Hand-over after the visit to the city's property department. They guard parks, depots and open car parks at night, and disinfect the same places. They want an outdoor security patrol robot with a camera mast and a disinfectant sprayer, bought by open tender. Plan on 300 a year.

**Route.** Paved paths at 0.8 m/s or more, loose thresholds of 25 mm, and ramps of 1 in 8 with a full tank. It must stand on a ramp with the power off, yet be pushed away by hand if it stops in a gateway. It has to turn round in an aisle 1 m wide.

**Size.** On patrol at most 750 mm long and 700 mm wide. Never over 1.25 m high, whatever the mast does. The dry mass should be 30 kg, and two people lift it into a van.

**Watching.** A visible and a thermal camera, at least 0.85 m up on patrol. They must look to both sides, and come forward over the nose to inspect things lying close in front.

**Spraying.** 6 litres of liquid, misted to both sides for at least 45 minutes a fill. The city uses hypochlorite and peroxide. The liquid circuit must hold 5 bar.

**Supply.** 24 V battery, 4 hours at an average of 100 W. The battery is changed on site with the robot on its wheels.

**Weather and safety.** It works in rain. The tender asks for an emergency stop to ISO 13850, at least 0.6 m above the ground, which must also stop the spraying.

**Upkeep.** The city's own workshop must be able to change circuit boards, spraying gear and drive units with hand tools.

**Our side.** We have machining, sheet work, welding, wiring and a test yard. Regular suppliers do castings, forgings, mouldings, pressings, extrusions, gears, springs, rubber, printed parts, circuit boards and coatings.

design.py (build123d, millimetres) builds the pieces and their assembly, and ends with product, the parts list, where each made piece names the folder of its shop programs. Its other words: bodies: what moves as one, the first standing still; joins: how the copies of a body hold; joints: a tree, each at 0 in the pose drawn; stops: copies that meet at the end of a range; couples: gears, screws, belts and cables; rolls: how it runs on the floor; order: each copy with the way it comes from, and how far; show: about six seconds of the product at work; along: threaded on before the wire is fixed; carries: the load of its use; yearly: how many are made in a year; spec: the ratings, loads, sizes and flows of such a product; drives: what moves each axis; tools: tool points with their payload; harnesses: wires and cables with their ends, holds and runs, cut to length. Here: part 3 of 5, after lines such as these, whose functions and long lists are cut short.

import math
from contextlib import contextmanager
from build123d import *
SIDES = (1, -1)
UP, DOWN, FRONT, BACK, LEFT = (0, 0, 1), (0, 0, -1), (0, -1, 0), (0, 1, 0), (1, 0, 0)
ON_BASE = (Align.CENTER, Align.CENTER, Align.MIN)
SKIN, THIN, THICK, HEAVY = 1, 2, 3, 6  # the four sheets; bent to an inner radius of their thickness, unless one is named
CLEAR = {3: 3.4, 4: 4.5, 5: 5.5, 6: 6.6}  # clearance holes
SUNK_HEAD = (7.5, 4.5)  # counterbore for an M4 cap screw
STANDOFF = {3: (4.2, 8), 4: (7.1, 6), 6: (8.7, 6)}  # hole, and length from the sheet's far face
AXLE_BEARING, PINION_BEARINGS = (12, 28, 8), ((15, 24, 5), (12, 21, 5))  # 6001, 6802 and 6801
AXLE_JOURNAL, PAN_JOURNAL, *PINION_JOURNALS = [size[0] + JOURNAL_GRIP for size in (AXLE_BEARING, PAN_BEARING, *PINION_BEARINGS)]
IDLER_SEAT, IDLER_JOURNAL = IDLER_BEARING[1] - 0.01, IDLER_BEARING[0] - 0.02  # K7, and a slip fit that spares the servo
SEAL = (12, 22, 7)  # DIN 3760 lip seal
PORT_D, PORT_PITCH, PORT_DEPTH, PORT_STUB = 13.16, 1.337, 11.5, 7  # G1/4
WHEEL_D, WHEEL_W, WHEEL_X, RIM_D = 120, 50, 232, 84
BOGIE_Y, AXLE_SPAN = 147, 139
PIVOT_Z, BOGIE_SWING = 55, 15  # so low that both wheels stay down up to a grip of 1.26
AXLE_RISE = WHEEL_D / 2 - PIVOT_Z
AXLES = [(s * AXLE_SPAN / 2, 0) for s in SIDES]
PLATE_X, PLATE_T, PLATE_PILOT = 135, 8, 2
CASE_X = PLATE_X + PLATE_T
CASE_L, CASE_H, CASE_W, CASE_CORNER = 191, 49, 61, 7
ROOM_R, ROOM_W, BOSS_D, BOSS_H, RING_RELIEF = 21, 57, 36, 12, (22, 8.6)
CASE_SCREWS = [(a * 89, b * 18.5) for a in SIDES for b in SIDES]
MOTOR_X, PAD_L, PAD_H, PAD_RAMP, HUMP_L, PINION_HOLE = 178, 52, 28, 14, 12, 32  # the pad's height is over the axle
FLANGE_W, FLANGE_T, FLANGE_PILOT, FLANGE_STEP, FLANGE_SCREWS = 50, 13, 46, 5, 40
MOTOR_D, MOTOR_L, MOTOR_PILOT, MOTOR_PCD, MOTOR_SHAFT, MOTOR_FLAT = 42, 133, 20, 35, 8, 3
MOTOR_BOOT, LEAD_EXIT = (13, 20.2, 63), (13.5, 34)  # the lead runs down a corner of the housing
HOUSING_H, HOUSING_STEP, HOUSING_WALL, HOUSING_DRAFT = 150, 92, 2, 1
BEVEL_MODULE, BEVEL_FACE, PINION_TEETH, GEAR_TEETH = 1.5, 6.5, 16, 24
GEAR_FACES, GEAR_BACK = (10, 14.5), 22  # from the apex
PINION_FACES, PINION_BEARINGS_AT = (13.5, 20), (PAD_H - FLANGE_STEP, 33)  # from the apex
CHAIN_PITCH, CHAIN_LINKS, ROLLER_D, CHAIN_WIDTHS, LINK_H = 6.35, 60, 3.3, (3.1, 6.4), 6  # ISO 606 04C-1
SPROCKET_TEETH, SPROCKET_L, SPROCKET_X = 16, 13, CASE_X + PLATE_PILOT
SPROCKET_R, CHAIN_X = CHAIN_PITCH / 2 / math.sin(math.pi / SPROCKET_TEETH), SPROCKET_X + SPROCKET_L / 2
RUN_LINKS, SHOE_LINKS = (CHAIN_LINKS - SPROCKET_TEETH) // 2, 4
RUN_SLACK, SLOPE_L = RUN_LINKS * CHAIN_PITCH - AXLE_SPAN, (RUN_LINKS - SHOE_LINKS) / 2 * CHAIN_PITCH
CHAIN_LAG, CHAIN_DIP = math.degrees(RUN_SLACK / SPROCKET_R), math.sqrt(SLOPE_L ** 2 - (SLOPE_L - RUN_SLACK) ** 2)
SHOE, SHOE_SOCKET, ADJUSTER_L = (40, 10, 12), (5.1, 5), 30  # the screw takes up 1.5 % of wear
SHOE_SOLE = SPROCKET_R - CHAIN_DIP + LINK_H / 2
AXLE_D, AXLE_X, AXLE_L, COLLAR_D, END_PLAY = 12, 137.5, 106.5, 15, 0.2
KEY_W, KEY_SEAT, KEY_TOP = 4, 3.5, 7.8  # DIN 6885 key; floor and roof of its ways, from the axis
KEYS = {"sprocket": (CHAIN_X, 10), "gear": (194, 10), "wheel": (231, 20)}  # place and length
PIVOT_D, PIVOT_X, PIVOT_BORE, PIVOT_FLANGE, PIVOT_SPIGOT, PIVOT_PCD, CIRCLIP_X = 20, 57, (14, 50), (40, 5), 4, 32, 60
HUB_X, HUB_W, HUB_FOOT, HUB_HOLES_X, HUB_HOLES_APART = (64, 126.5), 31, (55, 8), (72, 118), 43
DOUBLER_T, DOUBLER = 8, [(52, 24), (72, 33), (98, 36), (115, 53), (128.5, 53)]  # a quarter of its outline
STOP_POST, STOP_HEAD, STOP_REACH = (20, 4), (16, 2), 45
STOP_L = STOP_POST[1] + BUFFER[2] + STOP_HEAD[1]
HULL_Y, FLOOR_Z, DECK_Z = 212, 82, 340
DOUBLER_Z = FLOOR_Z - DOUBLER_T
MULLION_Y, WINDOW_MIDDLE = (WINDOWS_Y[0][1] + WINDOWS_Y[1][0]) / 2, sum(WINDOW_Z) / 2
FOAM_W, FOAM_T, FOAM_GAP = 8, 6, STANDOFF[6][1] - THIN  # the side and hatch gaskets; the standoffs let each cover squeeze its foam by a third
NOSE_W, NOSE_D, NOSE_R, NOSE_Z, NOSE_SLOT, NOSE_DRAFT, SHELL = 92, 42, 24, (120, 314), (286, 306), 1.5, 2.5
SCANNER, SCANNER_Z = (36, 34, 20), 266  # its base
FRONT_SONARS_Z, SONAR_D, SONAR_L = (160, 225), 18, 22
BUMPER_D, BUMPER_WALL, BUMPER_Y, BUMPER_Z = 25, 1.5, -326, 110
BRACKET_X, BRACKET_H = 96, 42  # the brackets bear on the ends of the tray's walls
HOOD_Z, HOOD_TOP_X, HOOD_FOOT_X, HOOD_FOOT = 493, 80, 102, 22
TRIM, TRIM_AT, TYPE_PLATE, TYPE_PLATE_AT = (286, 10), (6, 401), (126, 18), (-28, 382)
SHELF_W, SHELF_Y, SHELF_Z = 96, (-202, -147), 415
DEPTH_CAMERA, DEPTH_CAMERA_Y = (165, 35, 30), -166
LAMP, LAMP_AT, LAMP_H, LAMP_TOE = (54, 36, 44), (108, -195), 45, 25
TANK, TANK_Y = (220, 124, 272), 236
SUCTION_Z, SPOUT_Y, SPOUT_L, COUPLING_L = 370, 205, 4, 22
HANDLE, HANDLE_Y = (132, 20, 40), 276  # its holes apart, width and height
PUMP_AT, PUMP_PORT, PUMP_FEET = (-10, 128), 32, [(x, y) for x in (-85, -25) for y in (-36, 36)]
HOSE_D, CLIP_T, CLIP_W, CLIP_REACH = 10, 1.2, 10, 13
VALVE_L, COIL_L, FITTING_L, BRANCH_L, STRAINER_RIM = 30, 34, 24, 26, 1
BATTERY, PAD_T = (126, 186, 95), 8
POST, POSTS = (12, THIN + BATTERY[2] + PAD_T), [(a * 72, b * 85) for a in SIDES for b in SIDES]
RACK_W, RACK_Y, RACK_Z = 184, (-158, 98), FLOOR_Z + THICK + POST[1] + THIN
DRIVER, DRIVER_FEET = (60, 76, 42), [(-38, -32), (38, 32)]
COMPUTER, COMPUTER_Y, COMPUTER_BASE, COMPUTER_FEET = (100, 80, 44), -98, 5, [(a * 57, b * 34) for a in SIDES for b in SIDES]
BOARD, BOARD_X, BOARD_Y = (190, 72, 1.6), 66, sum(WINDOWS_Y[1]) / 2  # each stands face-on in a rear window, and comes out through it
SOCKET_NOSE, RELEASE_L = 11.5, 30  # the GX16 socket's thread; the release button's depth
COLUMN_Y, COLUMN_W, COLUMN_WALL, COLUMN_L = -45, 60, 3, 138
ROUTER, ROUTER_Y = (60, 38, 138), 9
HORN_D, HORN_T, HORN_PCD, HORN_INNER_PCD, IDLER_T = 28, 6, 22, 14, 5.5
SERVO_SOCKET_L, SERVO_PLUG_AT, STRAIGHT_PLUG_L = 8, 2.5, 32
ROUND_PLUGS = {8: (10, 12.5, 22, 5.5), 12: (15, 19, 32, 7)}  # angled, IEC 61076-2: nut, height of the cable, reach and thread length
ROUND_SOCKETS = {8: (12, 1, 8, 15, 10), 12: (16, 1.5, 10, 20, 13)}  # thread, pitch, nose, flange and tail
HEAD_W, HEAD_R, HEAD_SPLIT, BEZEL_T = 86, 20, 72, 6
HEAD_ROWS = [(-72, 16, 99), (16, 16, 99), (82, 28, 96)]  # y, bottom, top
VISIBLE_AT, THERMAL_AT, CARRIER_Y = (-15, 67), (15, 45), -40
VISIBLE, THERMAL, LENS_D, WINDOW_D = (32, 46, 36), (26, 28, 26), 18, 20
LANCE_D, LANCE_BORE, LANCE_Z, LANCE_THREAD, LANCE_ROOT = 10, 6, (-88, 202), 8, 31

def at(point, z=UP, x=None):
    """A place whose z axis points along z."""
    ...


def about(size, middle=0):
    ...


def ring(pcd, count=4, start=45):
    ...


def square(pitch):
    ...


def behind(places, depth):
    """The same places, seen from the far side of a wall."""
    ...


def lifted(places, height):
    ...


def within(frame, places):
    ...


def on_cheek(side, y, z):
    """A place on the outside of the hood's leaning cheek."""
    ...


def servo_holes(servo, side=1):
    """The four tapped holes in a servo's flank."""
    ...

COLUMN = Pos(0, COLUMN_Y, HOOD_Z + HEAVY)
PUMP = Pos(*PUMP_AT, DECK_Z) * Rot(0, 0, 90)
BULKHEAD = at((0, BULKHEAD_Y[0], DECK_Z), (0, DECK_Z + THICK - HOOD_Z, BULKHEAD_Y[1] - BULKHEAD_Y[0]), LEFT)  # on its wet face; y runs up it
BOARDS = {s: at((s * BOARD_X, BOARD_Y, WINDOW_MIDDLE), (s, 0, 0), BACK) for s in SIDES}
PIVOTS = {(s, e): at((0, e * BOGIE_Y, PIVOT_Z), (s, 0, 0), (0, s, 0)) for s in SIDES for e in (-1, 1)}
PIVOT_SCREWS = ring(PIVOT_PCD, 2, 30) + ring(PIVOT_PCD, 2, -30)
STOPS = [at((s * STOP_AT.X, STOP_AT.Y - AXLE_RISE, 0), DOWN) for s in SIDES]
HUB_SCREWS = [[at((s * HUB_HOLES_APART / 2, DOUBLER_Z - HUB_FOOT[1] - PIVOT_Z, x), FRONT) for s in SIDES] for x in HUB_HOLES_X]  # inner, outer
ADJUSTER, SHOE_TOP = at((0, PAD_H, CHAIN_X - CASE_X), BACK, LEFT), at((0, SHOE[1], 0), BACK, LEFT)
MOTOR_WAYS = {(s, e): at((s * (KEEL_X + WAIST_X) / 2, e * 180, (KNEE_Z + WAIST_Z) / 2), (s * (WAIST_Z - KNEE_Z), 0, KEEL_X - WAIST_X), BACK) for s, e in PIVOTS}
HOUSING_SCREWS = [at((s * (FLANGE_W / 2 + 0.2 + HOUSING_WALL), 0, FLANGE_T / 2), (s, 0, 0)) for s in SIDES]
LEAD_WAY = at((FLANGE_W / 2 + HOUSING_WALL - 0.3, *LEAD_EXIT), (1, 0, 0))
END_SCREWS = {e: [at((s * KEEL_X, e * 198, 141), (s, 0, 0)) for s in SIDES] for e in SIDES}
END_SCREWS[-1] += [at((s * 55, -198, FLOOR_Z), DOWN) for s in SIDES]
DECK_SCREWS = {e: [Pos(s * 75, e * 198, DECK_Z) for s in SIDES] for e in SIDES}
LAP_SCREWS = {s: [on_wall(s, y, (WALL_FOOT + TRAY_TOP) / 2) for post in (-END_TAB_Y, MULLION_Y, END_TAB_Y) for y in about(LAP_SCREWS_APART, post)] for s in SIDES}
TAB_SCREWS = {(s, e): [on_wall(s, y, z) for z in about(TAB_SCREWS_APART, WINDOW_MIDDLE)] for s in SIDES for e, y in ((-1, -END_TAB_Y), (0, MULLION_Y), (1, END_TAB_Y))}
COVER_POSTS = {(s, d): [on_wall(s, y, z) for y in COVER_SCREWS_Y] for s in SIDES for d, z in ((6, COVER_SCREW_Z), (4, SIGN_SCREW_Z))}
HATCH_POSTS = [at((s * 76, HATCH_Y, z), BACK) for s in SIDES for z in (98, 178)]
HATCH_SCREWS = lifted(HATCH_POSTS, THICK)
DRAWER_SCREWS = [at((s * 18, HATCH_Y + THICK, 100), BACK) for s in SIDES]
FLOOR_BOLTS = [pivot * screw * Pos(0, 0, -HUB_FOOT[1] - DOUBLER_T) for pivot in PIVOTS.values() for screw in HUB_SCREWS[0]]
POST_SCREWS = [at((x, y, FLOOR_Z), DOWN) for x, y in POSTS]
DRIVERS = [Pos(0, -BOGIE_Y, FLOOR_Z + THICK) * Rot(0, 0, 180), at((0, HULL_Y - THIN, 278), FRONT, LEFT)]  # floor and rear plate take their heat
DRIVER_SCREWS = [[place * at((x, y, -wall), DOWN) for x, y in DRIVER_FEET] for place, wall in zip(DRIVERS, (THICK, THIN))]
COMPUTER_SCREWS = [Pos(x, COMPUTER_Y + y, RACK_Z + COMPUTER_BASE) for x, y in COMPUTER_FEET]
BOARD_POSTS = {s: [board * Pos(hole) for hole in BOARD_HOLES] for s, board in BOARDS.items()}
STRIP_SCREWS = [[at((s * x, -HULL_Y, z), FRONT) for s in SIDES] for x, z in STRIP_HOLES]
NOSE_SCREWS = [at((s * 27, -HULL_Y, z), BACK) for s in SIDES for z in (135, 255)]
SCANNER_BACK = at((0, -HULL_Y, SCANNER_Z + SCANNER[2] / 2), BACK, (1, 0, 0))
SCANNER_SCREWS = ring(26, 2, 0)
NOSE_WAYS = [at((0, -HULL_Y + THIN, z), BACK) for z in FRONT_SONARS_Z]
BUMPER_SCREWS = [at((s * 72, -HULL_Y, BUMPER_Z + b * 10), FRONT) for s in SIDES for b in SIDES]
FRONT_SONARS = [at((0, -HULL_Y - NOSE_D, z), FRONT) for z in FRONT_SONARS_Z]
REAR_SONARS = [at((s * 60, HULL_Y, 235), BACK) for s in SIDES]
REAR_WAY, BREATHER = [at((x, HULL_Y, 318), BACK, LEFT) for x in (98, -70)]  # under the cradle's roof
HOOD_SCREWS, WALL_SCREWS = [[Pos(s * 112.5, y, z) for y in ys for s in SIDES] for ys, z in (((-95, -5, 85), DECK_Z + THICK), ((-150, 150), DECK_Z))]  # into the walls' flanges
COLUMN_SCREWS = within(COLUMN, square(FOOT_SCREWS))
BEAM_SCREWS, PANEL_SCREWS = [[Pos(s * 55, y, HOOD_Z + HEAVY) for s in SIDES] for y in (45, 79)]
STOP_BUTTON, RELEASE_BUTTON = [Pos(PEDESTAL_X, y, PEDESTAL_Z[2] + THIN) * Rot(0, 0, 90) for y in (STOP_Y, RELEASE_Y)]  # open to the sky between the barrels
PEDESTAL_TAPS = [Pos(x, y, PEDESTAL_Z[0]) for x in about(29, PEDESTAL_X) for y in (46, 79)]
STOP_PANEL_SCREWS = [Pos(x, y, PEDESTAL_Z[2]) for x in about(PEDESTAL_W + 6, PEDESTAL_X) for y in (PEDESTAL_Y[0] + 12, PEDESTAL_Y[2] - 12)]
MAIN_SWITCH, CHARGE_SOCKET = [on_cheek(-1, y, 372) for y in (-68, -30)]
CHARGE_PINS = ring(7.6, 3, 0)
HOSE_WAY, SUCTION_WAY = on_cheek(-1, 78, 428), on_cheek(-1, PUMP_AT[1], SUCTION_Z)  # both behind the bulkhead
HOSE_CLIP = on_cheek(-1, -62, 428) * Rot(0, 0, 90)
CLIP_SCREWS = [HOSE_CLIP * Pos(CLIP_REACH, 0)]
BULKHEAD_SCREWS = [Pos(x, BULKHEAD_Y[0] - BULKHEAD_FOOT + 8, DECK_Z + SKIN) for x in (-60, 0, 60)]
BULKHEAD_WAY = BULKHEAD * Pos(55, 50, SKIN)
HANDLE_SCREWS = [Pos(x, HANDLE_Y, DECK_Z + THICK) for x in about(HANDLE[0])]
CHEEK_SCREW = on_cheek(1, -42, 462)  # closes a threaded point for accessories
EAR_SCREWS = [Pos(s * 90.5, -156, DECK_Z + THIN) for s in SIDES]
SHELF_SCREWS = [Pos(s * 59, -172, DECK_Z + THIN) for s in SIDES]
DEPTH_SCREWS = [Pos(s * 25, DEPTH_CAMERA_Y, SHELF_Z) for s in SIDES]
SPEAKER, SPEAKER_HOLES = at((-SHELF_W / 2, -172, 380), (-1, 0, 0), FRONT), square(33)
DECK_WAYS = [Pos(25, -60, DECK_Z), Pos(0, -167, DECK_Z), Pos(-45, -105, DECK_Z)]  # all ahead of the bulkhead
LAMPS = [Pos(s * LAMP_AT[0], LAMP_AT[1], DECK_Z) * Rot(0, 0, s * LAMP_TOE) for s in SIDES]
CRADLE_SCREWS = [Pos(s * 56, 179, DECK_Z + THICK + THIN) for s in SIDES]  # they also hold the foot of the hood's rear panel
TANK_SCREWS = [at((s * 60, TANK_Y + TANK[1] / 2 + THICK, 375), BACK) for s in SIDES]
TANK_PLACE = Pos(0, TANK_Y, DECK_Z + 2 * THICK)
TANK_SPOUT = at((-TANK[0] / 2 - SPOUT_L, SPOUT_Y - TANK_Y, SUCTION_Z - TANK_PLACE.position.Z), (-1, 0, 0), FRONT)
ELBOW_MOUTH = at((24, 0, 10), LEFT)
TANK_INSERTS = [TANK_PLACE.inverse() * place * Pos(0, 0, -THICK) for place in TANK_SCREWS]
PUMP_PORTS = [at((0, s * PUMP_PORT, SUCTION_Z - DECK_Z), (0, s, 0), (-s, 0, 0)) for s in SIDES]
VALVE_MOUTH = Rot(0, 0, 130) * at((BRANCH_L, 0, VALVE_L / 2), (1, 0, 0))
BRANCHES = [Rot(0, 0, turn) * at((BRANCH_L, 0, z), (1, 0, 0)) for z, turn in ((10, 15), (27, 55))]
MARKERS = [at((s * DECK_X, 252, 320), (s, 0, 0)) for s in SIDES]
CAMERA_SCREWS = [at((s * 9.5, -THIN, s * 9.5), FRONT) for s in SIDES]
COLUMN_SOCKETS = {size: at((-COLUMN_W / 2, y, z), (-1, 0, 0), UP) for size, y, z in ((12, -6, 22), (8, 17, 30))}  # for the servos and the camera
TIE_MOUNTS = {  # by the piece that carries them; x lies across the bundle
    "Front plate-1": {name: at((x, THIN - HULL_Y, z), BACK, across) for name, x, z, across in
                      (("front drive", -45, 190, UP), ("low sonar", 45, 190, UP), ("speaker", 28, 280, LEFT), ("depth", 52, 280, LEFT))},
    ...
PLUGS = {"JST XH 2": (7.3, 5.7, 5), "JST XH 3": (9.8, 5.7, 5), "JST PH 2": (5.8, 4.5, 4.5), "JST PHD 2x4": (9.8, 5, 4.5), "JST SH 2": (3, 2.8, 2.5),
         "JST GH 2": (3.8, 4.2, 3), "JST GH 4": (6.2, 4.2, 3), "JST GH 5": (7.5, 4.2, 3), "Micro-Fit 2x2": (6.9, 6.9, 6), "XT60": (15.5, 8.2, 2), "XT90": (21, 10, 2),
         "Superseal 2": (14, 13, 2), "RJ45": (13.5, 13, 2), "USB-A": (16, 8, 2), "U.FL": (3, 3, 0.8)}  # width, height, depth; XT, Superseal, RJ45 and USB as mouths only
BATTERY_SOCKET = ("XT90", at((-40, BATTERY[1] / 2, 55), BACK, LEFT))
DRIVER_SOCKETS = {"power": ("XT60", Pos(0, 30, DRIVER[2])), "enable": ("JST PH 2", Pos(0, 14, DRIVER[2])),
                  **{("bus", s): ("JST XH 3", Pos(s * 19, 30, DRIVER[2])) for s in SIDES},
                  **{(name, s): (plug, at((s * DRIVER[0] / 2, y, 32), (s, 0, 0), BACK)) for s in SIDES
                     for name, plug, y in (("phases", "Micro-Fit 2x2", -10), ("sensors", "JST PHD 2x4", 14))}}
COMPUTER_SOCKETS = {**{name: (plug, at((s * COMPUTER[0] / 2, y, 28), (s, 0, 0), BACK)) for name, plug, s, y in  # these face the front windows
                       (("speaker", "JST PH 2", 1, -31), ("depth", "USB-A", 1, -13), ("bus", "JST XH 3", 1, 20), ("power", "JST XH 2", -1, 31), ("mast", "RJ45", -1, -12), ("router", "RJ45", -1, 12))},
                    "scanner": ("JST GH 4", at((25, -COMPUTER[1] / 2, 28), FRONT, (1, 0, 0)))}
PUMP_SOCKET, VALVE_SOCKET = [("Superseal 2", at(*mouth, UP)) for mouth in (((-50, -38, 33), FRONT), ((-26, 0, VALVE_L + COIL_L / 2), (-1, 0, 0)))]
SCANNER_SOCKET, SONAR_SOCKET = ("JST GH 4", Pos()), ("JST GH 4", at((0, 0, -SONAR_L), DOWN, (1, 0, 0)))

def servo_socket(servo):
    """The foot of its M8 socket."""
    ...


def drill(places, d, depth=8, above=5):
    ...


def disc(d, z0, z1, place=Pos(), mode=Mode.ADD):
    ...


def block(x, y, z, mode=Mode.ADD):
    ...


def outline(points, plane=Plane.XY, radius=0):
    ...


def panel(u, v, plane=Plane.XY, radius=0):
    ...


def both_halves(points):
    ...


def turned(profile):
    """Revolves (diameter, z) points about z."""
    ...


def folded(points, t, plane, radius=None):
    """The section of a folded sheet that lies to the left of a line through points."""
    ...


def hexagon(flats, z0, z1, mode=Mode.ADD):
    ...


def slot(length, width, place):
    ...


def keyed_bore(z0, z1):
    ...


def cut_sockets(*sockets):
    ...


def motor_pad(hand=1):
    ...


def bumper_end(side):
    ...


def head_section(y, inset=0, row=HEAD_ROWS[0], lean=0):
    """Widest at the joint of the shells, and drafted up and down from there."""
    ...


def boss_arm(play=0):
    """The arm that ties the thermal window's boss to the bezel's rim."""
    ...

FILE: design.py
def make_wheel_centre():
    half, seat = WHEEL_W / 2, AXLE_X + AXLE_L - WHEEL_X
    with BuildPart() as centre:
        turned([(0, -14), (26, -14), (26, 8), (40, 14), (RIM_D - 8, 17), (RIM_D - 6, -half), (RIM_D, -half), (RIM_D, half), (RIM_D - 6, half),
                (RIM_D - 10, 21), (40, 19), (32, 23), (22, 23), (20, seat + 3), (0, seat + 3)])
        keyed_bore(-14, seat)
        drill([Pos(0, 0, seat)], CLEAR[5])
    return centre.part


def bevel_teeth(teeth, mate, start, z):
    """The toothed cone's section at z from its apex: involutes laid out on the back cone."""
    cone, pressure = math.atan2(teeth, mate), math.radians(20)
    back, rise = BEVEL_MODULE * teeth / 2 / math.cos(cone), BEVEL_MODULE * mate / 2
    involute = lambda angle: math.tan(angle) - angle

    def flank(height, side, tooth):
        radius = back + height
        half = (math.pi * BEVEL_MODULE / 2 - 0.1) / (2 * back) + involute(pressure) - involute(math.acos(min(1, back * math.cos(pressure) / radius)))
        turn = math.degrees(side * half / math.cos(cone)) + (tooth + start) * 360 / teeth
        return Vector(radius * math.cos(cone) * z / (rise - height * math.sin(cone)), 0).rotate(Axis.Z, turn)

    heights = [h * BEVEL_MODULE for h in (-1.25, 0, 1)]
    with BuildSketch(Plane.XY.offset(z)) as section:
        with BuildLine():
            for tooth in range(teeth):
                rising, falling = [[flank(h, side, tooth) for h in heights] for side in (-1, 1)]
                ThreePointArc(*rising)
                Line(rising[2], falling[2])
                ThreePointArc(*falling[::-1])
                Line(falling[0], flank(heights[0], -1, tooth + 1))
        make_face()
    return section.sketch


def bevel_gear(teeth, mate, faces, start=0):
    """faces: its two flat faces, from the apex; start: how far the first tooth stands off x, in teeth."""
    cone, heel, (front, back) = math.atan2(teeth, mate), BEVEL_MODULE * math.hypot(teeth, mate) / 2, faces
    end_cone = lambda along, z: ((along - z * math.cos(cone)) / math.sin(cone), z)
    loft([bevel_teeth(teeth, mate, start, z) for z in (front - 4, back + 1)], ruled=True)
    blank = [(0, front), end_cone(heel - BEVEL_FACE, front), end_cone(heel - BEVEL_FACE, front - 3), end_cone(heel, front - 3), end_cone(heel, back), (0, back)]
    revolve(outline(blank, Plane.XZ), Axis.Z, mode=Mode.INTERSECT)


def make_axle_gear():
    with BuildPart() as gear:
        bevel_gear(GEAR_TEETH, PINION_TEETH, GEAR_FACES)
        disc(24, GEAR_FACES[1], GEAR_BACK - 1)
        disc(16.5, GEAR_FACES[1], GEAR_BACK)
        keyed_bore(0, GEAR_BACK)
    return gear.part


def make_pinion():
    """It runs in two bearings of its own, so that the motor's shaft, loose in its D-bore, gives torque alone."""
    (large, small), (low, high), width = PINION_JOURNALS, PINION_BEARINGS_AT, PINION_BEARINGS[0][2]
    with BuildPart() as gear:
        bevel_gear(PINION_TEETH, GEAR_TEETH, PINION_FACES, 0.5)
        for d, top in ((17.5, low), (large, low + width), (14.5, high), (small, high + width)):
            disc(d, PINION_FACES[1], top)
        with BuildSketch():
            Circle(MOTOR_SHAFT / 2 + 0.04)
            add(panel((MOTOR_FLAT + 0.02, MOTOR_SHAFT), about(MOTOR_SHAFT)), mode=Mode.SUBTRACT)
        extrude(amount=high + width, mode=Mode.SUBTRACT)
    return gear.part


def make_sprocket():
    seat = ROLLER_D / 2 + 0.05
    flank = [Vector(x, seat).rotate(Axis.Z, 25) for x in (0, 2.6)]
    with BuildPart() as sprocket:
        with BuildSketch(Plane.XY.offset(SPROCKET_L / 2)):
            Circle(SPROCKET_R + 1.4)
            with PolarLocations(SPROCKET_R, SPROCKET_TEETH):
                Circle(seat, mode=Mode.SUBTRACT)
                Polygon(*[(p.X, -p.Y) for p in flank], *[(p.X, p.Y) for p in flank[::-1]], align=None, mode=Mode.SUBTRACT)
        extrude(amount=CHAIN_WIDTHS[0] / 2 - 0.15, both=True)
        disc(23, 1, SPROCKET_L - 1)
        disc(17, 0, SPROCKET_L)
        keyed_bore(0, SPROCKET_L)
    return sprocket.part


def chain_pins():
    """Round the driven sprocket, under the shoe, round the trailing sprocket and back along the straight lower run."""
    driven, trailing = [[Vector(axle) + Vector(0, -s * SPROCKET_R).rotate(Axis.Z, k * 360 / SPROCKET_TEETH - lag) for k in range(SPROCKET_TEETH // 2 + 1)]
                        for axle, s, lag in zip(AXLES, SIDES, (0, CHAIN_LAG))]
    heel, toe = [Vector(x, SPROCKET_R - CHAIN_DIP) for x in about(SHOE_LINKS * CHAIN_PITCH, RUN_SLACK / 2)]
    corners = [*driven, toe, heel, *trailing]
    runs = [(a, b - a, round((b - a).length / CHAIN_PITCH)) for a, b in zip(corners, [*corners[1:], corners[0]])]
    return corners, [start + run * k / links for start, run, links in runs for k in range(links)]


def make_chain():
    (corners, pins), (inside, outside) = chain_pins(), CHAIN_WIDTHS
    with BuildSketch() as band:  # the link plates of each side are drawn as one band
        line = outline([(p.X, p.Y) for p in corners])
        offset(line, LINK_H / 2)
        offset(line, -LINK_H / 2, mode=Mode.SUBTRACT)
    with BuildPart() as chain:
        extrude(band.sketch, outside / 2, both=True)
        block(about(CASE_L), about(CASE_H), about(inside), Mode.SUBTRACT)
        with Locations(*pins):
            Cylinder(ROLLER_D / 2, inside)
    return chain.part


def make_gearmotor():
    with BuildPart() as motor:
        disc(MOTOR_D, 0, 45)  # gearhead
        disc(MOTOR_D - 1, 45, 104)
        disc(MOTOR_D - 4, 104, MOTOR_L)  # brake and encoder
        block(about(6, MOTOR_BOOT[0]), (10, MOTOR_BOOT[1] + 3), (MOTOR_BOOT[2], MOTOR_BOOT[2] + 14))  # the lead's outlet
        disc(MOTOR_PILOT - 0.04, -2, 0)
        disc(MOTOR_SHAFT + 0.06, -2, 20, mode=Mode.SUBTRACT)
        drill(behind(ring(MOTOR_PCD), 0), 4, 8, 0)
    return motor.part


def make_gearmotor_shaft():
    with BuildPart() as shaft:
        disc(MOTOR_SHAFT, -24, 20)
        block((MOTOR_FLAT, MOTOR_SHAFT), about(MOTOR_SHAFT), (-24, -2.5), Mode.SUBTRACT)
    return shaft.part


def make_servo(servo):
    half = servo["wide"] / 2
    with BuildPart() as case:
        extrude(panel(about(servo["thick"]), (-servo["tail"], servo["head"]), radius=3), half, both=True)
        disc(10, -half - 1, -half)
        disc(IDLER_JOURNAL, -half - HORN_T, -half)
        disc(10.06, half - 12, half, mode=Mode.SUBTRACT)
        drill(servo_holes(servo, -1), 3, 7)
        disc(8, 0, SERVO_SOCKET_L, servo_socket(servo))
        if "brake" in servo:
            d, length = servo["brake"]
            disc(d, -3, length, at((servo["thick"] / 2, d / 2 + 2 - servo["tail"], 0), LEFT))
            fillet(case.edges().group_by(Axis.X)[-1], 2)
    return case.part


def make_servo_horn():
    with BuildPart() as horn:
        disc(HORN_D, 0.5, HORN_T)
        disc(10, -12, 0.5)
        drill(within(Pos(0, 0, HORN_T), ring(HORN_PCD) + ring(HORN_INNER_PCD, start=0)), 3, HORN_T)
    return horn.part


# Bought electrics and optics

def make_battery():
    with BuildPart() as battery:
        Box(*BATTERY, align=ON_BASE)
        fillet(battery.edges(), 4)
        cut_sockets(BATTERY_SOCKET)
    return battery.part


def make_battery_pad():
    with BuildPart() as pad:
        extrude(outline(both_halves([(45, 0), (30, PAD_T)]), Plane.YZ), 45, both=True)  # its slopes lead the pack under it
    return pad.part


def make_motor_driver():
    with BuildPart() as driver:
        Box(*DRIVER, align=ON_BASE)
        fillet(driver.edges().filter_by(Axis.Z), 3)
        extrude(panel(about(DRIVER[0] + 28), about(DRIVER[1]), radius=3), 8)
        drill([Pos(x, y, 8) for x, y in DRIVER_FEET], 4)
        cut_sockets(*DRIVER_SOCKETS.values())
    return driver.part

def make_computer():
    width, length, height = COMPUTER
    with BuildPart() as computer:
        Box(*COMPUTER, align=ON_BASE)
        with Locations((0, 0, height)), GridLocations(8, 0, 11, 1):
            Box(4, length, 12, mode=Mode.SUBTRACT)
        extrude(panel(about(width + 26), about(length), radius=3), COMPUTER_BASE)
        drill([Pos(foot) for foot in COMPUTER_FEET], CLEAR[4])
        cut_sockets(*COMPUTER_SOCKETS.values())
    return computer.part


def make_router():
    with BuildPart() as router:
        extrude(panel(about(ROUTER[0]), about(ROUTER[1]), radius=5), ROUTER[2])
        fillet(router.edges().group_by(Axis.Z)[-1], 3)
        disc(16, -15, 0)
    return router.part


def make_depth_camera():
    width, depth, height = DEPTH_CAMERA
    with BuildPart() as camera:
        extrude(panel(about(width), (7, 7 + height), Plane.XZ, 6), depth / 2, both=True)
        extrude(panel(about(width - 10), (11, 3 + height), Plane.XZ.offset(depth / 2), 4), -1, mode=Mode.SUBTRACT)
        drill([at((x, -depth / 2, 7 + height / 2), FRONT) for x in (-40, -12, 40)], 11, 2.5)
        extrude(panel(about(66), about(28), radius=5), 7)
        drill([at((place.position.X, 0, 0), DOWN) for place in DEPTH_SCREWS], 4, 9)
    return camera.part


def make_scanner():
    with BuildPart() as scanner:
        block(about(SCANNER[0]), about(SCANNER[2]), (-SCANNER[1], 0))
        disc(32, 0, 27, at((0, 0, -SCANNER[1] / 2), FRONT))
        fillet(scanner.edges().group_by(Axis.Y)[0], 2)
        drill(SCANNER_SCREWS, 3, 7)
        cut_sockets(SCANNER_SOCKET)
    return scanner.part


def make_panel_unit(face, height, thread, length, edge=1):
    """A round unit that a nut holds in a panel; the panel's face is z = 0."""
    with BuildPart() as unit:
        disc(face, 0, height)
        fillet(unit.edges().group_by(Axis.Z)[-1], edge)
        disc(thread, -length, 0)
    return unit.part


def make_range_sensor():
    with BuildPart() as sensor:
        add(make_panel_unit(23, 2, SONAR_D, SONAR_L))
        cut_sockets(SONAR_SOCKET)
    return sensor.part


def make_main_switch():
    with BuildPart() as switch:
        add(make_panel_unit(30, 8, 22, 34))
        extrude(slot(28, 7, Pos(0, 0, 8)), 13)
    return switch.part


def make_charge_socket():
    """It goes in from behind the panel; z points into the hull."""
    with BuildPart() as socket:
        turned([(0, -1), (13.2, -1), (13.2, -SOCKET_NOSE), (16, -SOCKET_NOSE), (16, 0), (19, 0), (19, 2.5), (16, 2.5), (16, 7.5), (0, 7.5)])
        for pin in CHARGE_PINS:
            disc(2, -9.5, 12, pin)
    return socket.part


def make_socket_cap():
    with BuildPart() as cap:
        turned([(16, -5), (20, -5), (20, 2), (18, 3), (0, 3), (0, 0), (16, 0)])
    return cap.part


def make_round_socket(size):
    """It goes in from behind the panel, whose inner face is z = 0."""
    thread, _, nose, collar, length = ROUND_SOCKETS[size]
    floor = nose - ROUND_PLUGS[size][3] - 0.5
    with BuildPart() as socket:
        turned([(0, -length), (size, -length), (size, -3), (collar, -3), (collar, 0), (thread, 0), (thread, nose), (size, nose), (size, floor), (0, floor)])
    return socket.part


def plug_tail(size):
    _, rise, reach, _ = ROUND_PLUGS[size]
    return at((reach, 0, rise), LEFT)


def make_round_plug(size, male):
    """Its coupling nut, whose face is z = 0, is drawn as one with it"""
    nut, rise, reach, thread = ROUND_PLUGS[size]
    with BuildPart() as plug:
        disc(nut - 0.5, 0, rise + nut / 2)
        fillet(plug.edges().group_by(Axis.Z)[-1], 1)
        disc(nut, 0, thread + 1.5)
        disc(nut - 2.5, -reach, 0, plug_tail(size))
        if male:
            disc(size, -thread, 0)
        else:
            disc(size, 0, thread, mode=Mode.SUBTRACT)
    return plug.part


def make_straight_plug():
    """Its coupling nut, whose face is z = 0, is drawn as one with it"""
    nut, *_, thread = ROUND_PLUGS[8]
    with BuildPart() as plug:
        turned([(8, 0), (nut, 0), (nut, STRAIGHT_PLUG_L - 10), (nut - 2.5, STRAIGHT_PLUG_L), (0, STRAIGHT_PLUG_L), (0, thread), (8, thread)])
    return plug.part


def make_stop_button():
    with BuildPart() as button:
        disc(40, 20, 39)
        fillet(button.edges().group_by(Axis.Z)[-1], 9.5)
        turned([(0, -13), (22, -13), (22, 0), (29.5, 0), (29.5, 11), (18, 11), (18, 20), (0, 20)])
    return button.part


def make_stop_contacts():
    with BuildPart() as contacts:
        extrude(panel(about(29.5), about(29.5), Plane.XY.offset(-13), 2), -6)
        block(about(20), about(38), (-47, -19))
    return contacts.part


def make_speaker():
    with BuildPart() as speaker:
        extrude(panel(about(40), about(40), radius=3), -8)
        disc(30, -22, -8)
        revolve(outline([(0, 0), (16, 0), (5, -5), (0, -4)], Plane.XZ), Axis.Z, mode=Mode.SUBTRACT)
        drill(SPEAKER_HOLES, 3)
    return speaker.part


def lamp_face(inset):
    return panel(about(LAMP[0] - 2 * inset), about(LAMP[2] - 2 * inset, LAMP_H), Plane.XZ.offset(LAMP[1] / 2), 7 - inset)


def make_work_lamp():
    width, depth, height = LAMP
    with BuildPart() as lamp:
        extrude(lamp_face(0), -depth)
        extrude(lamp_face(3), -3, mode=Mode.SUBTRACT)
        with Locations((0, depth / 2, LAMP_H)), GridLocations(7, 0, 6, 1):
            Box(3.5, 20, height, mode=Mode.SUBTRACT)  # fins
        extrude(folded(both_halves([(width / 2 + THIN, 12), (width / 2 + THIN, LAMP_H + 8)]), THIN, Plane.XZ), 8, both=True)
        disc(9, -width / 2 - 5, width / 2 + 5, at((0, 0, LAMP_H), (1, 0, 0)))
        disc(20, 0, 12)
        disc(12, -10, 0)
    return lamp.part


def make_work_lamp_lens():
    with BuildPart() as lens:
        extrude(lamp_face(3), -3)
        for x in (-15, 0, 15):
            for z in about(17, LAMP_H):
                disc(12, 0, 0.8, at((x, -LAMP[1] / 2, z), FRONT))
    return lens.part


def make_camera(size, *sockets):
    with BuildPart() as camera:
        extrude(panel(about(size[0]), about(size[2]), Plane.XZ, 2), -size[1])
        disc(LENS_D, 0, 31, at((0, 0, 0), FRONT))
        drill([at((0, -31, 0), FRONT)], LENS_D - 4, 1.5)
        drill(CAMERA_SCREWS, 3, 9, 0)
        cut_sockets(*sockets)
    return camera.part


def make_pane():
    face = HEAD_ROWS[0][0] - BEZEL_T
    with BuildPart() as pane:
        extrude(head_section(face + 2.5, 3.3), 2)
        drill([at((THERMAL_AT[0], face, THERMAL_AT[1]), FRONT)], WINDOW_D + 5.6)
        extrude(boss_arm(0.6), -3, mode=Mode.SUBTRACT)
    return pane.part


def make_thermal_window():
    with BuildPart() as window:
        disc(WINDOW_D, 0, 1.5)
    return window.part


def make_aerial():
    with BuildPart() as aerial:
        add(make_panel_unit(11, 22, 8, 8, 3))
        disc(4, 0, 62, at((0, 0, 16), (0, 1, 0.2)))
    return aerial.part


# Bought parts of the sprayer

def tank_body(inset=0):
    width, depth, height = TANK
    with BuildPart() as body:
        edge = both_halves([(width / 2 - inset, inset), (width / 2 - inset, height - 55 - inset / 2), (width / 2 - 55 - inset / 2, height - inset)])
        extrude(outline(edge, Plane.XZ), depth / 2 - inset, both=True)
        fillet(body.edges(), 14 - inset)
    return body.part


def make_tank():
    height, knee = TANK[2], TANK_SPOUT * Pos(0, 0, -26)
    with BuildPart() as tank:
        add(tank_body())
        disc(50, height - 1, height + 14)
        add(tank_body(2), mode=Mode.SUBTRACT)
        drill([Pos(0, 0, height + 14)], 44, 18)
        disc(19, -PORT_DEPTH - 2, 0, TANK_SPOUT)
        for d, mode in ((10, Mode.ADD), (7, Mode.SUBTRACT)):  # the pick-up ends 3 over the floor
            disc(d + 1, -d / 2 - 1, 26, knee, mode)
            disc(d, 5 - knee.position.Z, 0, Pos(knee.position), mode)
        drill([TANK_SPOUT], PORT_D, PORT_DEPTH)
        for x in (-50, 50):  # runners lift it over the cradle's screws
            block(about(20, x), about(90), (-THICK, 0))
        for insert in TANK_INSERTS:
            disc(14, -13, 0, insert)
        drill(TANK_INSERTS, 5, 10)
    return tank.part


def make_tank_cap():
    with BuildPart() as cap:
        disc(58, 0, 14)
        extrude(outline(both_halves([(46, 4), (36, 31)]), Plane.XZ, 5), 7, both=True)  # carrying handle
        extrude(outline(both_halves([(28, 14), (25, 25)]), Plane.XZ, 3), 7, both=True, mode=Mode.SUBTRACT)
        disc(50, 0, 12, mode=Mode.SUBTRACT)
        drill([Pos(0, 15, 14)], 1.5)  # vent
    return cap.part


def socket_shroud(socket):
    width, height, _ = PLUGS[socket[0]]
    extrude(panel(about(width + 3), about(height + 3), Plane(socket[1]), 2), -16)
    cut_sockets(socket)


def make_pump():
    with BuildPart() as pump:
        extrude(panel(about(2 * PUMP_PORT), (3, 63), Plane.YZ, 10), 20, both=True)
        disc(50, -105, -20, at((0, 0, 33), (1, 0, 0)))
        block((-90, -20), about(24), (0, 12))
        extrude(panel((-93, -17), about(88), radius=6), THICK)
        drill([Pos(foot) for foot in PUMP_FEET], CLEAR[4])
        drill(PUMP_PORTS, PORT_D, PORT_DEPTH)
        socket_shroud(PUMP_SOCKET)
    return pump.part


def port_body(d, length):
    """A G1/4 stub and a round body, with the passage through both."""
    turned([(7, -PORT_STUB), (PORT_D, -PORT_STUB), (PORT_D, 0), (d, 0), (d, length - 3), (14, length - 3), (14, length), (7, length)])


def make_strainer():
    with BuildPart() as strainer:  # its mesh is drawn as a wall
        turned([(0, -60), (36, -60), (43, 0), (49, 0), (49, STRAINER_RIM), (41, STRAINER_RIM), (34, -59), (0, -59)])
    return strainer.part


def make_valve():
    with BuildPart() as valve:
        turned([(0, -PORT_STUB), (PORT_D, -PORT_STUB), (PORT_D, 0), (24, 0), (24, VALVE_L), (0, VALVE_L)])
        disc(16, -BRANCH_L, 0, VALVE_MOUTH)
        drill([VALVE_MOUTH], 7, BRANCH_L)
        disc(8, -PORT_STUB, VALVE_L - 8, mode=Mode.SUBTRACT)
        extrude(panel(about(26), about(26), Plane.XY.offset(VALVE_L), 4), COIL_L)
        socket_shroud(VALVE_SOCKET)
    return valve.part


def make_hose_fitting():
    with BuildPart() as fitting:
        port_body(16.8, FITTING_L)
        hexagon(17, 0, 5.5)
        drill([Pos()], 7, above=6)
    return fitting.part


def make_tank_coupling():
    """Both halves shut themselves when the latch parts them; their valves are not drawn"""
    with BuildPart() as coupling:
        turned([(7, -PORT_STUB), (PORT_D, -PORT_STUB), (PORT_D, 0), (18, 0), (18, 8), (22, 8), (22, COUPLING_L), (10, COUPLING_L),
                (10, COUPLING_L - 3), (10.8, COUPLING_L - 3), (10.8, 9), (7, 9)])
        hexagon(19, 0, 6)
        drill([Pos()], 7, above=7)
        block(about(12), (-14, -9), (COUPLING_L - 9, COUPLING_L - 1))  # thumb latch
    return coupling.part


def make_coupling_elbow():
    with BuildPart() as elbow:
        turned([(0, 9 - COUPLING_L), (10, 9 - COUPLING_L), (10.8, -5), (10.8, -3), (10, -3), (10, 0), (17, 0), (17, 19), (0, 19)])
        disc(16, -ELBOW_MOUTH.position.X, 0, ELBOW_MOUTH)
        drill([ELBOW_MOUTH], 7, ELBOW_MOUTH.position.X)
        disc(7.4, 9 - COUPLING_L, 15, mode=Mode.SUBTRACT)
    return elbow.part


def make_branch_fitting():
    with BuildPart() as fitting:
        turned([(0, -PORT_STUB), (PORT_D, -PORT_STUB), (PORT_D, 0), (19, 0), (19, 36), (0, 36)])
        for mouth in BRANCHES:
            disc(16, -BRANCH_L, 0, mouth)
        drill(BRANCHES, 7, BRANCH_L)
        disc(8, -PORT_STUB, 32, mode=Mode.SUBTRACT)
    return fitting.part


def make_nozzle():
    with BuildPart() as nozzle:
        hexagon(13, -LANCE_THREAD, 2)
        turned([(0, 2), (12, 2), (7, 9), (0, 9)])
        disc(LANCE_D, -LANCE_THREAD, 0, mode=Mode.SUBTRACT)
        disc(1, 0, 9, mode=Mode.SUBTRACT)
    return nozzle.part


# Putting it together: each call places copies, gives them to a body, and adds its step to the order.
# Every screw but the barrels' knobs is locked: by medium thread lock in metal, by a dry nylon patch beside plastics.

PLACES, BODIES, JOINS, ORDER = {}, {"hull": []}, [], [[]]
JOINTS, COUPLES, DRIVES, STOP_PAIRS, WHEELS, MOUNTED = [], [], [], [], [], []


def point(place, local=(0, 0, 0)):
    return [round(v, 3) for v in (place * Pos(local)).position]


def way(place, local=UP):
    return [round(v, 6) for v in (place * Pos(local)).position - place.position]


def copy(piece, place, body="hull"):
    PLACES.setdefault(piece, []).append(place)
    name = f"{piece}-{len(PLACES[piece])}"
    BODIES.setdefault(body, []).append(name)
    return name


def step(names, source, travel=30, **how):
    ORDER[-1].append({"put": names, **(how or {"from": list(source), "travel": travel})})


def put(piece, place=Pos(), body="hull", source=None, travel=30, join=None, **how):
    """One copy; it comes along its own z unless source says otherwise."""
    name = copy(piece, place, body)
    step([name], source or way(place), travel, **how)
    if join:
        JOINS.append([name, *join])
    return name


def put_all(piece, places, body="hull", travel=20, join=None, sense=1):
    """Many copies, with one step for each direction."""
    steps = {}
    for place in places:
        name = copy(piece, place, body)
        steps.setdefault(tuple(way(place, (0, 0, sense))), []).append(name)
        if join:
            JOINS.append([name, *join])
    for source, names in steps.items():
        step(names, source, travel)


def clinch(d, sheet, screws, grip):
    put_all(f"Clinch nut M{d}", behind(screws, grip), travel=5, join=(sheet, "press"))


def standoffs(d, sheet, tops):
    """Pressed in from the sheet's far face."""
    put_all(f"Standoff M{d}", lifted(tops, -STANDOFF[d][1]), join=(sheet, "press"), sense=-1)


def tie_mounts(carrier):
    put_all("Tie mount", TIE_MOUNTS[carrier].values(), join=(carrier, "glue"))
    MOUNTED.extend(TIE_MOUNTS[carrier])


def panel_mount(piece, places, d, wall, body="hull", travel=45):
    put_all(piece, places, body, travel)
    put_all(f"Panel nut M{d}", behind(places, wall), body, travel)


def bearing(kind, place, fixed, moving, source, travel=20):
    rings = [copy(f"{kind} bearing outer", place, fixed), copy(f"{kind} bearing inner", place, moving)]
    step(rings, source, travel)
    return rings


def press_bearing(kind, place, fixed, moving, source, shaft, travel=20):
    """Pressed onto the bare shaft by its inner ring; the outer ring slides into its seat later."""
    outer, inner = bearing(kind, place, fixed, moving, source, travel)
    JOINS.append([inner, shaft, "press"])
    return outer


def hinge(name, on, place, axis, **more):
    JOINTS.append({"name": name, "type": "hinge", "on": on, "moves": name, "at": point(place), "axis": list(axis), **more})


@contextmanager
def group(name, source=UP, travel=60, **how):
    ORDER.append([])
    yield
    steps = ORDER.pop()
    ORDER[-1].append({"group": name, "steps": steps})
    step([f"@{name}"], source, travel, **how)


def corner_name(side, end):
    return f"{'front' if end < 0 else 'rear'} {'left' if side > 0 else 'right'}"


def fit_doubler(end):
    """Both pivot housings of one end hang from it; all their screws go in from below."""
    pivots = [PIVOTS[side, end] for side in SIDES]
    inner, outer = [[pivot * screw for pivot in pivots for screw in row] for row in HUB_SCREWS]
    with group(f"{'front' if end < 0 else 'rear'} pivots", DOWN):
        doubler = put("Pivot doubler", Pos(0, end * BOGIE_Y, DOUBLER_Z))
        clinch(6, doubler, outer, HUB_FOOT[1] + DOUBLER_T)
        for side, pivot in zip(SIDES, pivots):
            with group(f"{corner_name(side, end)} pivot", DOWN):
                hub = put("Pivot housing", pivot)
                put_all("Bogie bush", [pivot * at((0, 0, x), z) for x, z in zip(HUB_X, (DOWN, UP))], join=(hub, "press"))
        put_all("Cap screw M6x25", outer, travel=30)
    put_all("Cap screw M6x25", inner, travel=30)
    return doubler


def fit_bogie(side, end, doubler):
    """The upright gearmotor turns the corner axle through bevel gears, and a chain takes the inner axle along."""
    corner, pivot, hand = corner_name(side, end), PIVOTS[side, end], side * end
    bogie, rotor, wheels = f"{corner} bogie", f"{corner} motor", [f"{corner} wheel", f"{corner} inner wheel"]
    outward, inward = (side, 0, 0), (-side, 0, 0)
    level = pivot * Pos(0, AXLE_RISE)
    axles = [level * Pos(s * hand * AXLE_SPAN / 2, 0) * Rot(0, 0, 90 - hand * lag) for s, lag in zip(SIDES, (0, CHAIN_LAG))]
    joint_face, back, shoe = level * Pos(0, 0, CASE_X), level * Pos(0, 0, PLATE_X), level * Pos(0, SHOE_SOLE, CHAIN_X)
    pad = joint_face * motor_pad(hand)

    def key(k, name):
        x, length = KEYS[name]
        put(f"Key 4x4x{length}", axles[k] * at((KEY_SEAT, 0, x), (1, 0, 0), UP), wheels[k], travel=10)

    with group(bogie, outward, 90):
        case, shafts, buffers = put(f"Bogie case {'A' if hand > 0 else 'B'}", joint_face, bogie), [], []
        for k, piece in enumerate(("Drive axle", "Trailing axle")):
            with group(f"{wheels[k]} axle", inward, 110):
                shafts.append(put(piece, axles[k] * Pos(0, 0, AXLE_X), wheels[k]))
                key(k, "sprocket")
                if k == 0:
                    key(k, "gear")
                    gear = put("Axle bevel gear", axles[k] * Pos(0, 0, MOTOR_X), wheels[k], outward, 60)
                press_bearing("Axle", axles[k] * Pos(0, 0, CASE_X + ROOM_W), bogie, wheels[k], outward, shafts[k], 50)
        with group(f"{corner} chain", inward, 40):  # both sprockets slide onto their keys with the slack chain on them
            sprockets = [put("Sprocket", axle * Pos(0, 0, SPROCKET_X), wheel) for axle, wheel in zip(axles, wheels)]
            chain = put("Chain", level * Pos(0, 0, CHAIN_X) * Rot(0, 90 - 90 * hand, 0), bogie, in_place="wound")
        put("Chain shoe", shoe, bogie, inward)
        put("Set screw M5x30", shoe * SHOE_TOP * Pos(0, 0, ADJUSTER_L - SHOE_SOCKET[1]), bogie)
        put("Nut M5", joint_face * ADJUSTER, bogie)
        for axle, wheel, shaft in zip(axles, wheels, shafts):
            press_bearing("Axle", axle * Pos(0, 0, SPROCKET_X - AXLE_BEARING[2]), bogie, wheel, inward, shaft)
        with group(f"{corner} plate", inward, 30):  # gears and chain are greased and the joints have liquid gasket; neither is drawn
            put("Bogie plate", back, bogie)
            spindle = put("Bogie pivot", pivot * Pos(0, 0, PIVOT_X), bogie, inward)
            put_all("Cap screw M4x12", within(pivot, lifted(PIVOT_SCREWS, SPROCKET_X - SUNK_HEAD[1])), bogie)
            for stop in within(back, STOPS):
                post = put("Stop post", stop, bogie)
                put("Cap screw M6x25", stop * Pos(0, 0, STOP_L), bogie)
                buffers.append(put("Buffer", stop * Pos(0, 0, STOP_POST[1]), bogie, join=(post, "snap")))  # stretched over the post's head
        put_all("Cap screw M4x16", [back * at((x, y, 0), DOWN) for x, y in CASE_SCREWS], bogie)
        put_all("Shaft seal", lifted(axles, CASE_X + CASE_W + BOSS_H - SEAL[2]), bogie, 40, (case, "press"))
        with group(rotor):
            carrier = put("Motor flange", pad, bogie)
            with group(f"{corner} pinion", DOWN, 30):
                pinion = put("Bevel pinion", pad * Pos(0, 0, -PAD_H), rotor)
                rings = [press_bearing(kind, pad * Pos(0, 0, z - PAD_H), bogie, rotor, UP, pinion) for kind, z in zip(("Pinion", "Pinion tail"), PINION_BEARINGS_AT)]
            JOINS.extend([outer, carrier, "glue"] for outer in rings)  # medium retaining compound
            motor = [copy("Gearmotor", pad * Pos(0, 0, FLANGE_T), bogie), copy("Gearmotor shaft", pad * Pos(0, 0, FLANGE_T), rotor)]
            step(motor, UP, 40)
            put_all("Cap screw M4x20", behind(within(pad, ring(MOTOR_PCD)), FLANGE_STEP - SUNK_HEAD[1]), bogie, 25)
        put_all("Cap screw M4x20", within(pad * Pos(0, 0, FLANGE_T), square(FLANGE_SCREWS)), bogie, 25)
        housing = put("Motor housing", pad, bogie, travel=HOUSING_H)
        put_all("Button screw M3x8", within(pad, HOUSING_SCREWS), bogie)
        put("Motor grommet", pad * LEAD_WAY, bogie, join=(housing, "snap"))
        for k, (axle, wheel) in enumerate(zip(axles, wheels)):
            key(k, "wheel")
            parts = [copy(piece, axle * Pos(0, 0, WHEEL_X), wheel) for piece in ("Wheel centre", "Tyre")]
            step(parts, outward, 50)
            put("Wheel washer", axle * Pos(0, 0, AXLE_X + AXLE_L + 3), wheel)
            put("Wheel screw", axle * Pos(0, 0, AXLE_X + AXLE_L + 4), wheel)
            WHEELS.append([wheel, parts[1]])
    put("Thrust washer", pivot * Pos(0, 0, CIRCLIP_X + 1.2), bogie, inward, 15)
    put("Circlip", pivot * Pos(0, 0, CIRCLIP_X) * Rot(0, 0, -90), bogie, inward, 15, join=(spindle, "snap"))

    hinge(bogie, "hull", pivot * Pos(0, 0, HUB_HOLES_X[1]), (1, 0, 0), range=[-BOGIE_SWING, BOGIE_SWING], holds_by="load")  # a free rocker: the ground sets it
    for axle, wheel in zip(axles, wheels):
        hinge(wheel, bogie, axle * Pos(0, 0, MOTOR_X), (1, 0, 0))
    hinge(rotor, bogie, pad, UP)
    STOP_PAIRS.extend({"joint": bogie, "at": s * side * BOGIE_SWING, "between": [buffer, doubler]} for s, buffer in zip(SIDES, buffers))
    COUPLES.append({"follows": rotor, "drive": wheels[0], "ratio": -side * GEAR_TEETH / PINION_TEETH, "between": [pinion, gear]})
    COUPLES.append({"follows": wheels[1], "drive": wheels[0], "between": sprockets[::-1], "belt": chain})
    DRIVES.append({"joint": wheels[0], "by": motor, "rated": 4, "peak": 6, "speed": 940, "brake": True})


def fit_hull():
    """The seams and bend reliefs round both end plates and both walls are closed with polyurethane sealer, which is not drawn"""
    tray = put("Tray")
    clinch(6, tray, FLOOR_BOLTS, THICK)
    clinch(4, tray, LAP_SCREWS[1] + LAP_SCREWS[-1], THIN + THICK)
    put_all("Hull grommet", MOTOR_WAYS.values(), join=(tray, "snap"))
    with group("front", FRONT):
        front = put("Front plate")
        clinch(4, front, END_SCREWS[-1] + DECK_SCREWS[-1], THICK + THIN)
        clinch(4, front, TAB_SCREWS[1, -1] + TAB_SCREWS[-1, -1], 2 * THIN)
        clinch(4, front, sum(STRIP_SCREWS, []), THIN)
        clinch(6, front, BUMPER_SCREWS, THIN)
        put_all("Plate grommet", NOSE_WAYS, join=(front, "snap"))  # these and the rear one are packed with duct putty, which is not drawn
        tie_mounts(front)
        put("Laser scanner", SCANNER_BACK, source=FRONT)
        put_all("Button screw M3x8", lifted(within(SCANNER_BACK, SCANNER_SCREWS), THIN))
        with group("nose", FRONT):
            nose = put("Nose")
            put_all("Insert M4", NOSE_SCREWS, join=(nose, "press"))  # knurled and melted in
            put("Scanner window", source=BACK, travel=45, join=(nose, "glue"))
            panel_mount("Ultrasonic sensor", FRONT_SONARS, SONAR_D, SHELL)
        put_all("Button screw M4x10", lifted(NOSE_SCREWS, THIN))
        for side, guard in zip(SIDES, ("Left guard", "Right guard")):
            put("Corner strip", at((0, -HULL_Y - THIN / 2, 0), (0, -side, 0), (side, 0, 0)), source=FRONT)
            put(guard, source=FRONT)
        put_all("Bright screw M4x10", lifted(STRIP_SCREWS[0] + STRIP_SCREWS[3], THIN) + lifted(STRIP_SCREWS[1] + STRIP_SCREWS[2], THIN + THICK))
    with group("rear", BACK):
        rear = put("Rear plate")
        clinch(4, rear, END_SCREWS[1] + DECK_SCREWS[1], THICK + THIN)
        standoffs(4, rear, HATCH_POSTS)
        put("Plate grommet", REAR_WAY, join=(rear, "snap"))
        tie_mounts(rear)
        panel_mount("Ultrasonic sensor", REAR_SONARS, SONAR_D, THIN)
        panel_mount("Breather", [BREATHER], 12, THIN)
    put_all("Bright screw M4x10", END_SCREWS[-1] + END_SCREWS[1])
    for k, (side, name) in enumerate(zip(SIDES, ("Left wall", "Right wall"))):
        with group(name.lower(), (side, 0, 0)):
            wall = put(name)
            clinch(4, wall, (lifted(HOOD_SCREWS, -THICK) + WALL_SCREWS)[k::2], THICK + THIN)
            for d in (4, 6):
                standoffs(d, wall, lifted(COVER_POSTS[side, d], FOAM_GAP))
        put_all("Button screw M4x10", LAP_SCREWS[side] + TAB_SCREWS[side, -1])
    doublers = {end: fit_doubler(end) for end in (-1, 1)}
    for side, end in PIVOTS:
        fit_bogie(side, end, doublers[end])
    with group("bumper", FRONT):
        middle = Pos(0, BUMPER_Y, BUMPER_Z)
        bumper = put("Bumper", middle)
        for side in SIDES:  # TIG fillets, in a jig
            put("Bumper bracket", Pos(side * BRACKET_X, -HULL_Y, BUMPER_Z) * Rot(0, 90 - 90 * side, 0), source=BACK, join=(bumper, "weld"))
        put_all("Tube plug", [middle * bumper_end(side) for side in SIDES], join=(bumper, "press"))
    put_all("Button screw M6x10", lifted(BUMPER_SCREWS, THICK))


def fit_electrics():
    floor = FLOOR_Z + THICK
    put("Motor driver", DRIVERS[0], travel=260)
    put_all("Button screw M4x10", DRIVER_SCREWS[0])
    put_all("Rack post", [Pos(x, y, floor) for x, y in POSTS], travel=260)
    put_all("Button screw M5x12", POST_SCREWS)
    with group("rack", travel=170):
        rack = put("Electronics rack")
        clinch(4, rack, COMPUTER_SCREWS, COMPUTER_BASE + THIN)
        put("Battery pad", at((0, 0, RACK_Z - THIN), DOWN), join=(rack, "glue"))
        tie_mounts(rack)
    put_all("Button screw M5x12", [Pos(x, y, RACK_Z) for x, y in POSTS])
    put("Motor driver", DRIVERS[1])
    put_all("Button screw M4x10", DRIVER_SCREWS[1])
    with group("battery", BACK, 320):  # it slides out backward, under the tank, with the robot on its wheels
        clinch(4, put("Battery cradle", Pos(0, 0, floor)), DRAWER_SCREWS, THICK + THIN)
        put("Battery", Pos(0, 0, floor + THIN))
    put("Computer", Pos(0, COMPUTER_Y, RACK_Z))
    put_all("Button screw M4x10", COMPUTER_SCREWS)
    for side, board in zip(SIDES, ("Control board", "Power board")):
        screws = TAB_SCREWS[side, 0] + TAB_SCREWS[side, 1]
        with group(f"{board.lower()} carrier", path=[[-side * 24, 0, 0], [0, 0, 120]]):
            carrier = put("Board carrier", Pos(0, 0, WINDOW_MIDDLE) * Rot(0, 90 - 90 * side, 0))
            clinch(4, carrier, screws[:2] + lifted(screws[2:], -THIN), 2 * THIN)
            standoffs(3, carrier, BOARD_POSTS[side])
        put_all("Button screw M4x10", screws)
        put(board, BOARDS[side], travel=120)
        put_all("Button screw M3x6", lifted(BOARD_POSTS[side], BOARD[2]))
    with group("hatch", BACK):
        put("Hatch gasket", source=FRONT, join=(put("Battery hatch"), "glue"))
    put_all("Button screw M4x10", HATCH_SCREWS + DRAWER_SCREWS)

def fit_deck():
    pump_screws = [PUMP * Pos(x, y, THICK) for x, y in PUMP_FEET]
    with group("deck"):
        deck = put("Deck")
        clinch(4, deck, lifted(CRADLE_SCREWS, -THIN) + pump_screws, 2 * THICK)
        clinch(4, deck, BULKHEAD_SCREWS, THICK + SKIN)
        clinch(4, deck, SHELF_SCREWS + EAR_SCREWS, THICK + THIN)
        put_all("Duct grommet", DECK_WAYS, join=(deck, "snap"))  # packed with duct putty round the leads, which is not drawn
        tie_mounts(deck)
        with group("shelf"):
            put("Front shelf")
            put("Depth camera", Pos(0, DEPTH_CAMERA_Y, SHELF_Z))
            put_all("Button screw M4x10", behind(DEPTH_SCREWS, THIN))
            put("Loudspeaker", SPEAKER * Pos(0, 0, -THIN), source=BACK, travel=60)
            put_all("Button screw M3x8", within(SPEAKER, SPEAKER_HOLES))
        put_all("Button screw M4x10", SHELF_SCREWS)
        for lamp in LAMPS:
            step([copy("Work lamp", lamp), copy("Work lamp lens", lamp)], UP)
        put_all("Panel nut M12", behind(LAMPS, THICK))
    with group("cradle", travel=90):
        tie_mounts(put("Tank cradle"))
        panel_mount("Marker lamp", MARKERS, 12, THICK)
        put("Handle", at((0, HANDLE_Y, DECK_Z), DOWN, LEFT))  # two people lift the robot by this and by the bumper
        put_all("Button screw M5x12", HANDLE_SCREWS)
    put_all("Button screw M4x10", DECK_SCREWS[-1] + lifted(DECK_SCREWS[1], THICK) + WALL_SCREWS)
    with group("pump"):
        put("Pump", PUMP)
        put("Hose fitting", PUMP * PUMP_PORTS[0])
        put("Solenoid valve", PUMP * PUMP_PORTS[1])
    put_all("Button screw M4x10", pump_screws)
    with group("bulkhead", FRONT, 40):  # its foot is bedded in the hull's sealer
        bulkhead = put("Bulkhead")
        put("Edge seal", source=way(BULKHEAD, BACK), travel=180, join=(bulkhead, "glue"))
        put("Bulkhead grommet", BULKHEAD_WAY, join=(bulkhead, "snap"))
    put_all("Button screw M4x10", BULKHEAD_SCREWS)
    with group("hood", travel=300):
        hood = put("Hood")
        clinch(6, hood, COLUMN_SCREWS[::2], HEAVY + THICK)
        clinch(5, hood, BEAM_SCREWS, HEAVY + THICK)
        clinch(6, hood, [CHEEK_SCREW], THICK)
        put("Cover screw", CHEEK_SCREW)
        put("Duct grommet", Pos(0, COLUMN_Y, HOOD_Z), join=(hood, "snap"))
        put_all("Hose grommet", [HOSE_WAY, SUCTION_WAY], join=(hood, "snap"))
        clinch(4, hood, CLIP_SCREWS, THICK)
        with group("hood front", DOWN, 160):
            clinch(6, put("Hood front"), COLUMN_SCREWS[1::2], HEAVY + THICK + THIN)
        put("Barrel beam")
        put_all("Button screw M5x12", BEAM_SCREWS)
        with group("pedestal"):
            put_all("Insert M3", STOP_PANEL_SCREWS, join=(put("Stop pedestal"), "press"))  # knurled and melted in
        put_all("Button screw M4x8", lifted(PEDESTAL_TAPS, THICK))
        with group("stop panel"):  # it and the pedestal's foot are bedded in a sealant that stays soft, which is not drawn
            put("Stop panel")
            panel_mount("Emergency stop button", [STOP_BUTTON], 22, THIN)
            put("Emergency stop contacts", STOP_BUTTON, source=DOWN)
            panel_mount("Brake release button", [RELEASE_BUTTON], 16, THIN)
        put_all("Button screw M3x8", lifted(STOP_PANEL_SCREWS, THIN))
        with group("column"):
            column = put("Column", COLUMN, join=(put("Column foot", COLUMN), "weld"))  # TIG fillet all round
            for size, socket, nut in ((12, "Mast socket", "Socket nut"), (8, "Camera socket", "Panel nut M12")):
                put(socket, COLUMN * COLUMN_SOCKETS[size] * Pos(0, 0, -COLUMN_WALL), path=[[20, 0, 0], [0, 0, COLUMN_L]])
                put(nut, COLUMN * COLUMN_SOCKETS[size])
            tie_mounts(column)
        put_all("Button screw M6x16", COLUMN_SCREWS)
        panel_mount("Cellular router", [Pos(0, ROUTER_Y, HOOD_Z + HEAVY)], 16, HEAVY + THICK, travel=20)
        panel_mount("Main switch", [MAIN_SWITCH], 22, THICK)
        panel_mount("Charge socket", behind([CHARGE_SOCKET], THICK), 16, THICK)
        put("Socket cap", CHARGE_SOCKET * Pos(0, 0, SOCKET_NOSE - THICK))
        tie_mounts(hood)
        put_all("Cheek trim", [on_cheek(side, *TRIM_AT) for side in SIDES], join=(hood, "glue"))  # acrylic foam tape
        put("Type plate", on_cheek(1, *TYPE_PLATE_AT), join=(hood, "glue"))
    put_all("Button screw M4x12", HOOD_SCREWS)
    put("Hose clip", HOSE_CLIP)
    put_all("Button screw M4x10", EAR_SCREWS + lifted(CLIP_SCREWS, 2 * CLIP_T))
    with group("hood rear", BACK):
        clinch(5, put("Hood rear"), PANEL_SCREWS, HEAVY + THICK + THIN)
    put_all("Button screw M5x16", PANEL_SCREWS)
    put_all("Button screw M4x12", CRADLE_SCREWS)
    with group("tank", travel=70):  # with its coupling parted and two thumb screws out, it lifts straight off to be emptied and rinsed
        put("Tank", TANK_PLACE)
        coupling = put("Tank coupling", TANK_PLACE * TANK_SPOUT)
        put("Strainer", TANK_PLACE * Pos(0, 0, TANK[2] + 14), travel=70)
        put("Tank cap", TANK_PLACE * Pos(0, 0, TANK[2] + 2 + STRAINER_RIM) * Rot(0, 0, 30))
    put_all("Thumb screw", TANK_SCREWS)
    put("Coupling elbow", TANK_PLACE * TANK_SPOUT * Pos(0, 0, COUPLING_L), join=(coupling, "snap"))
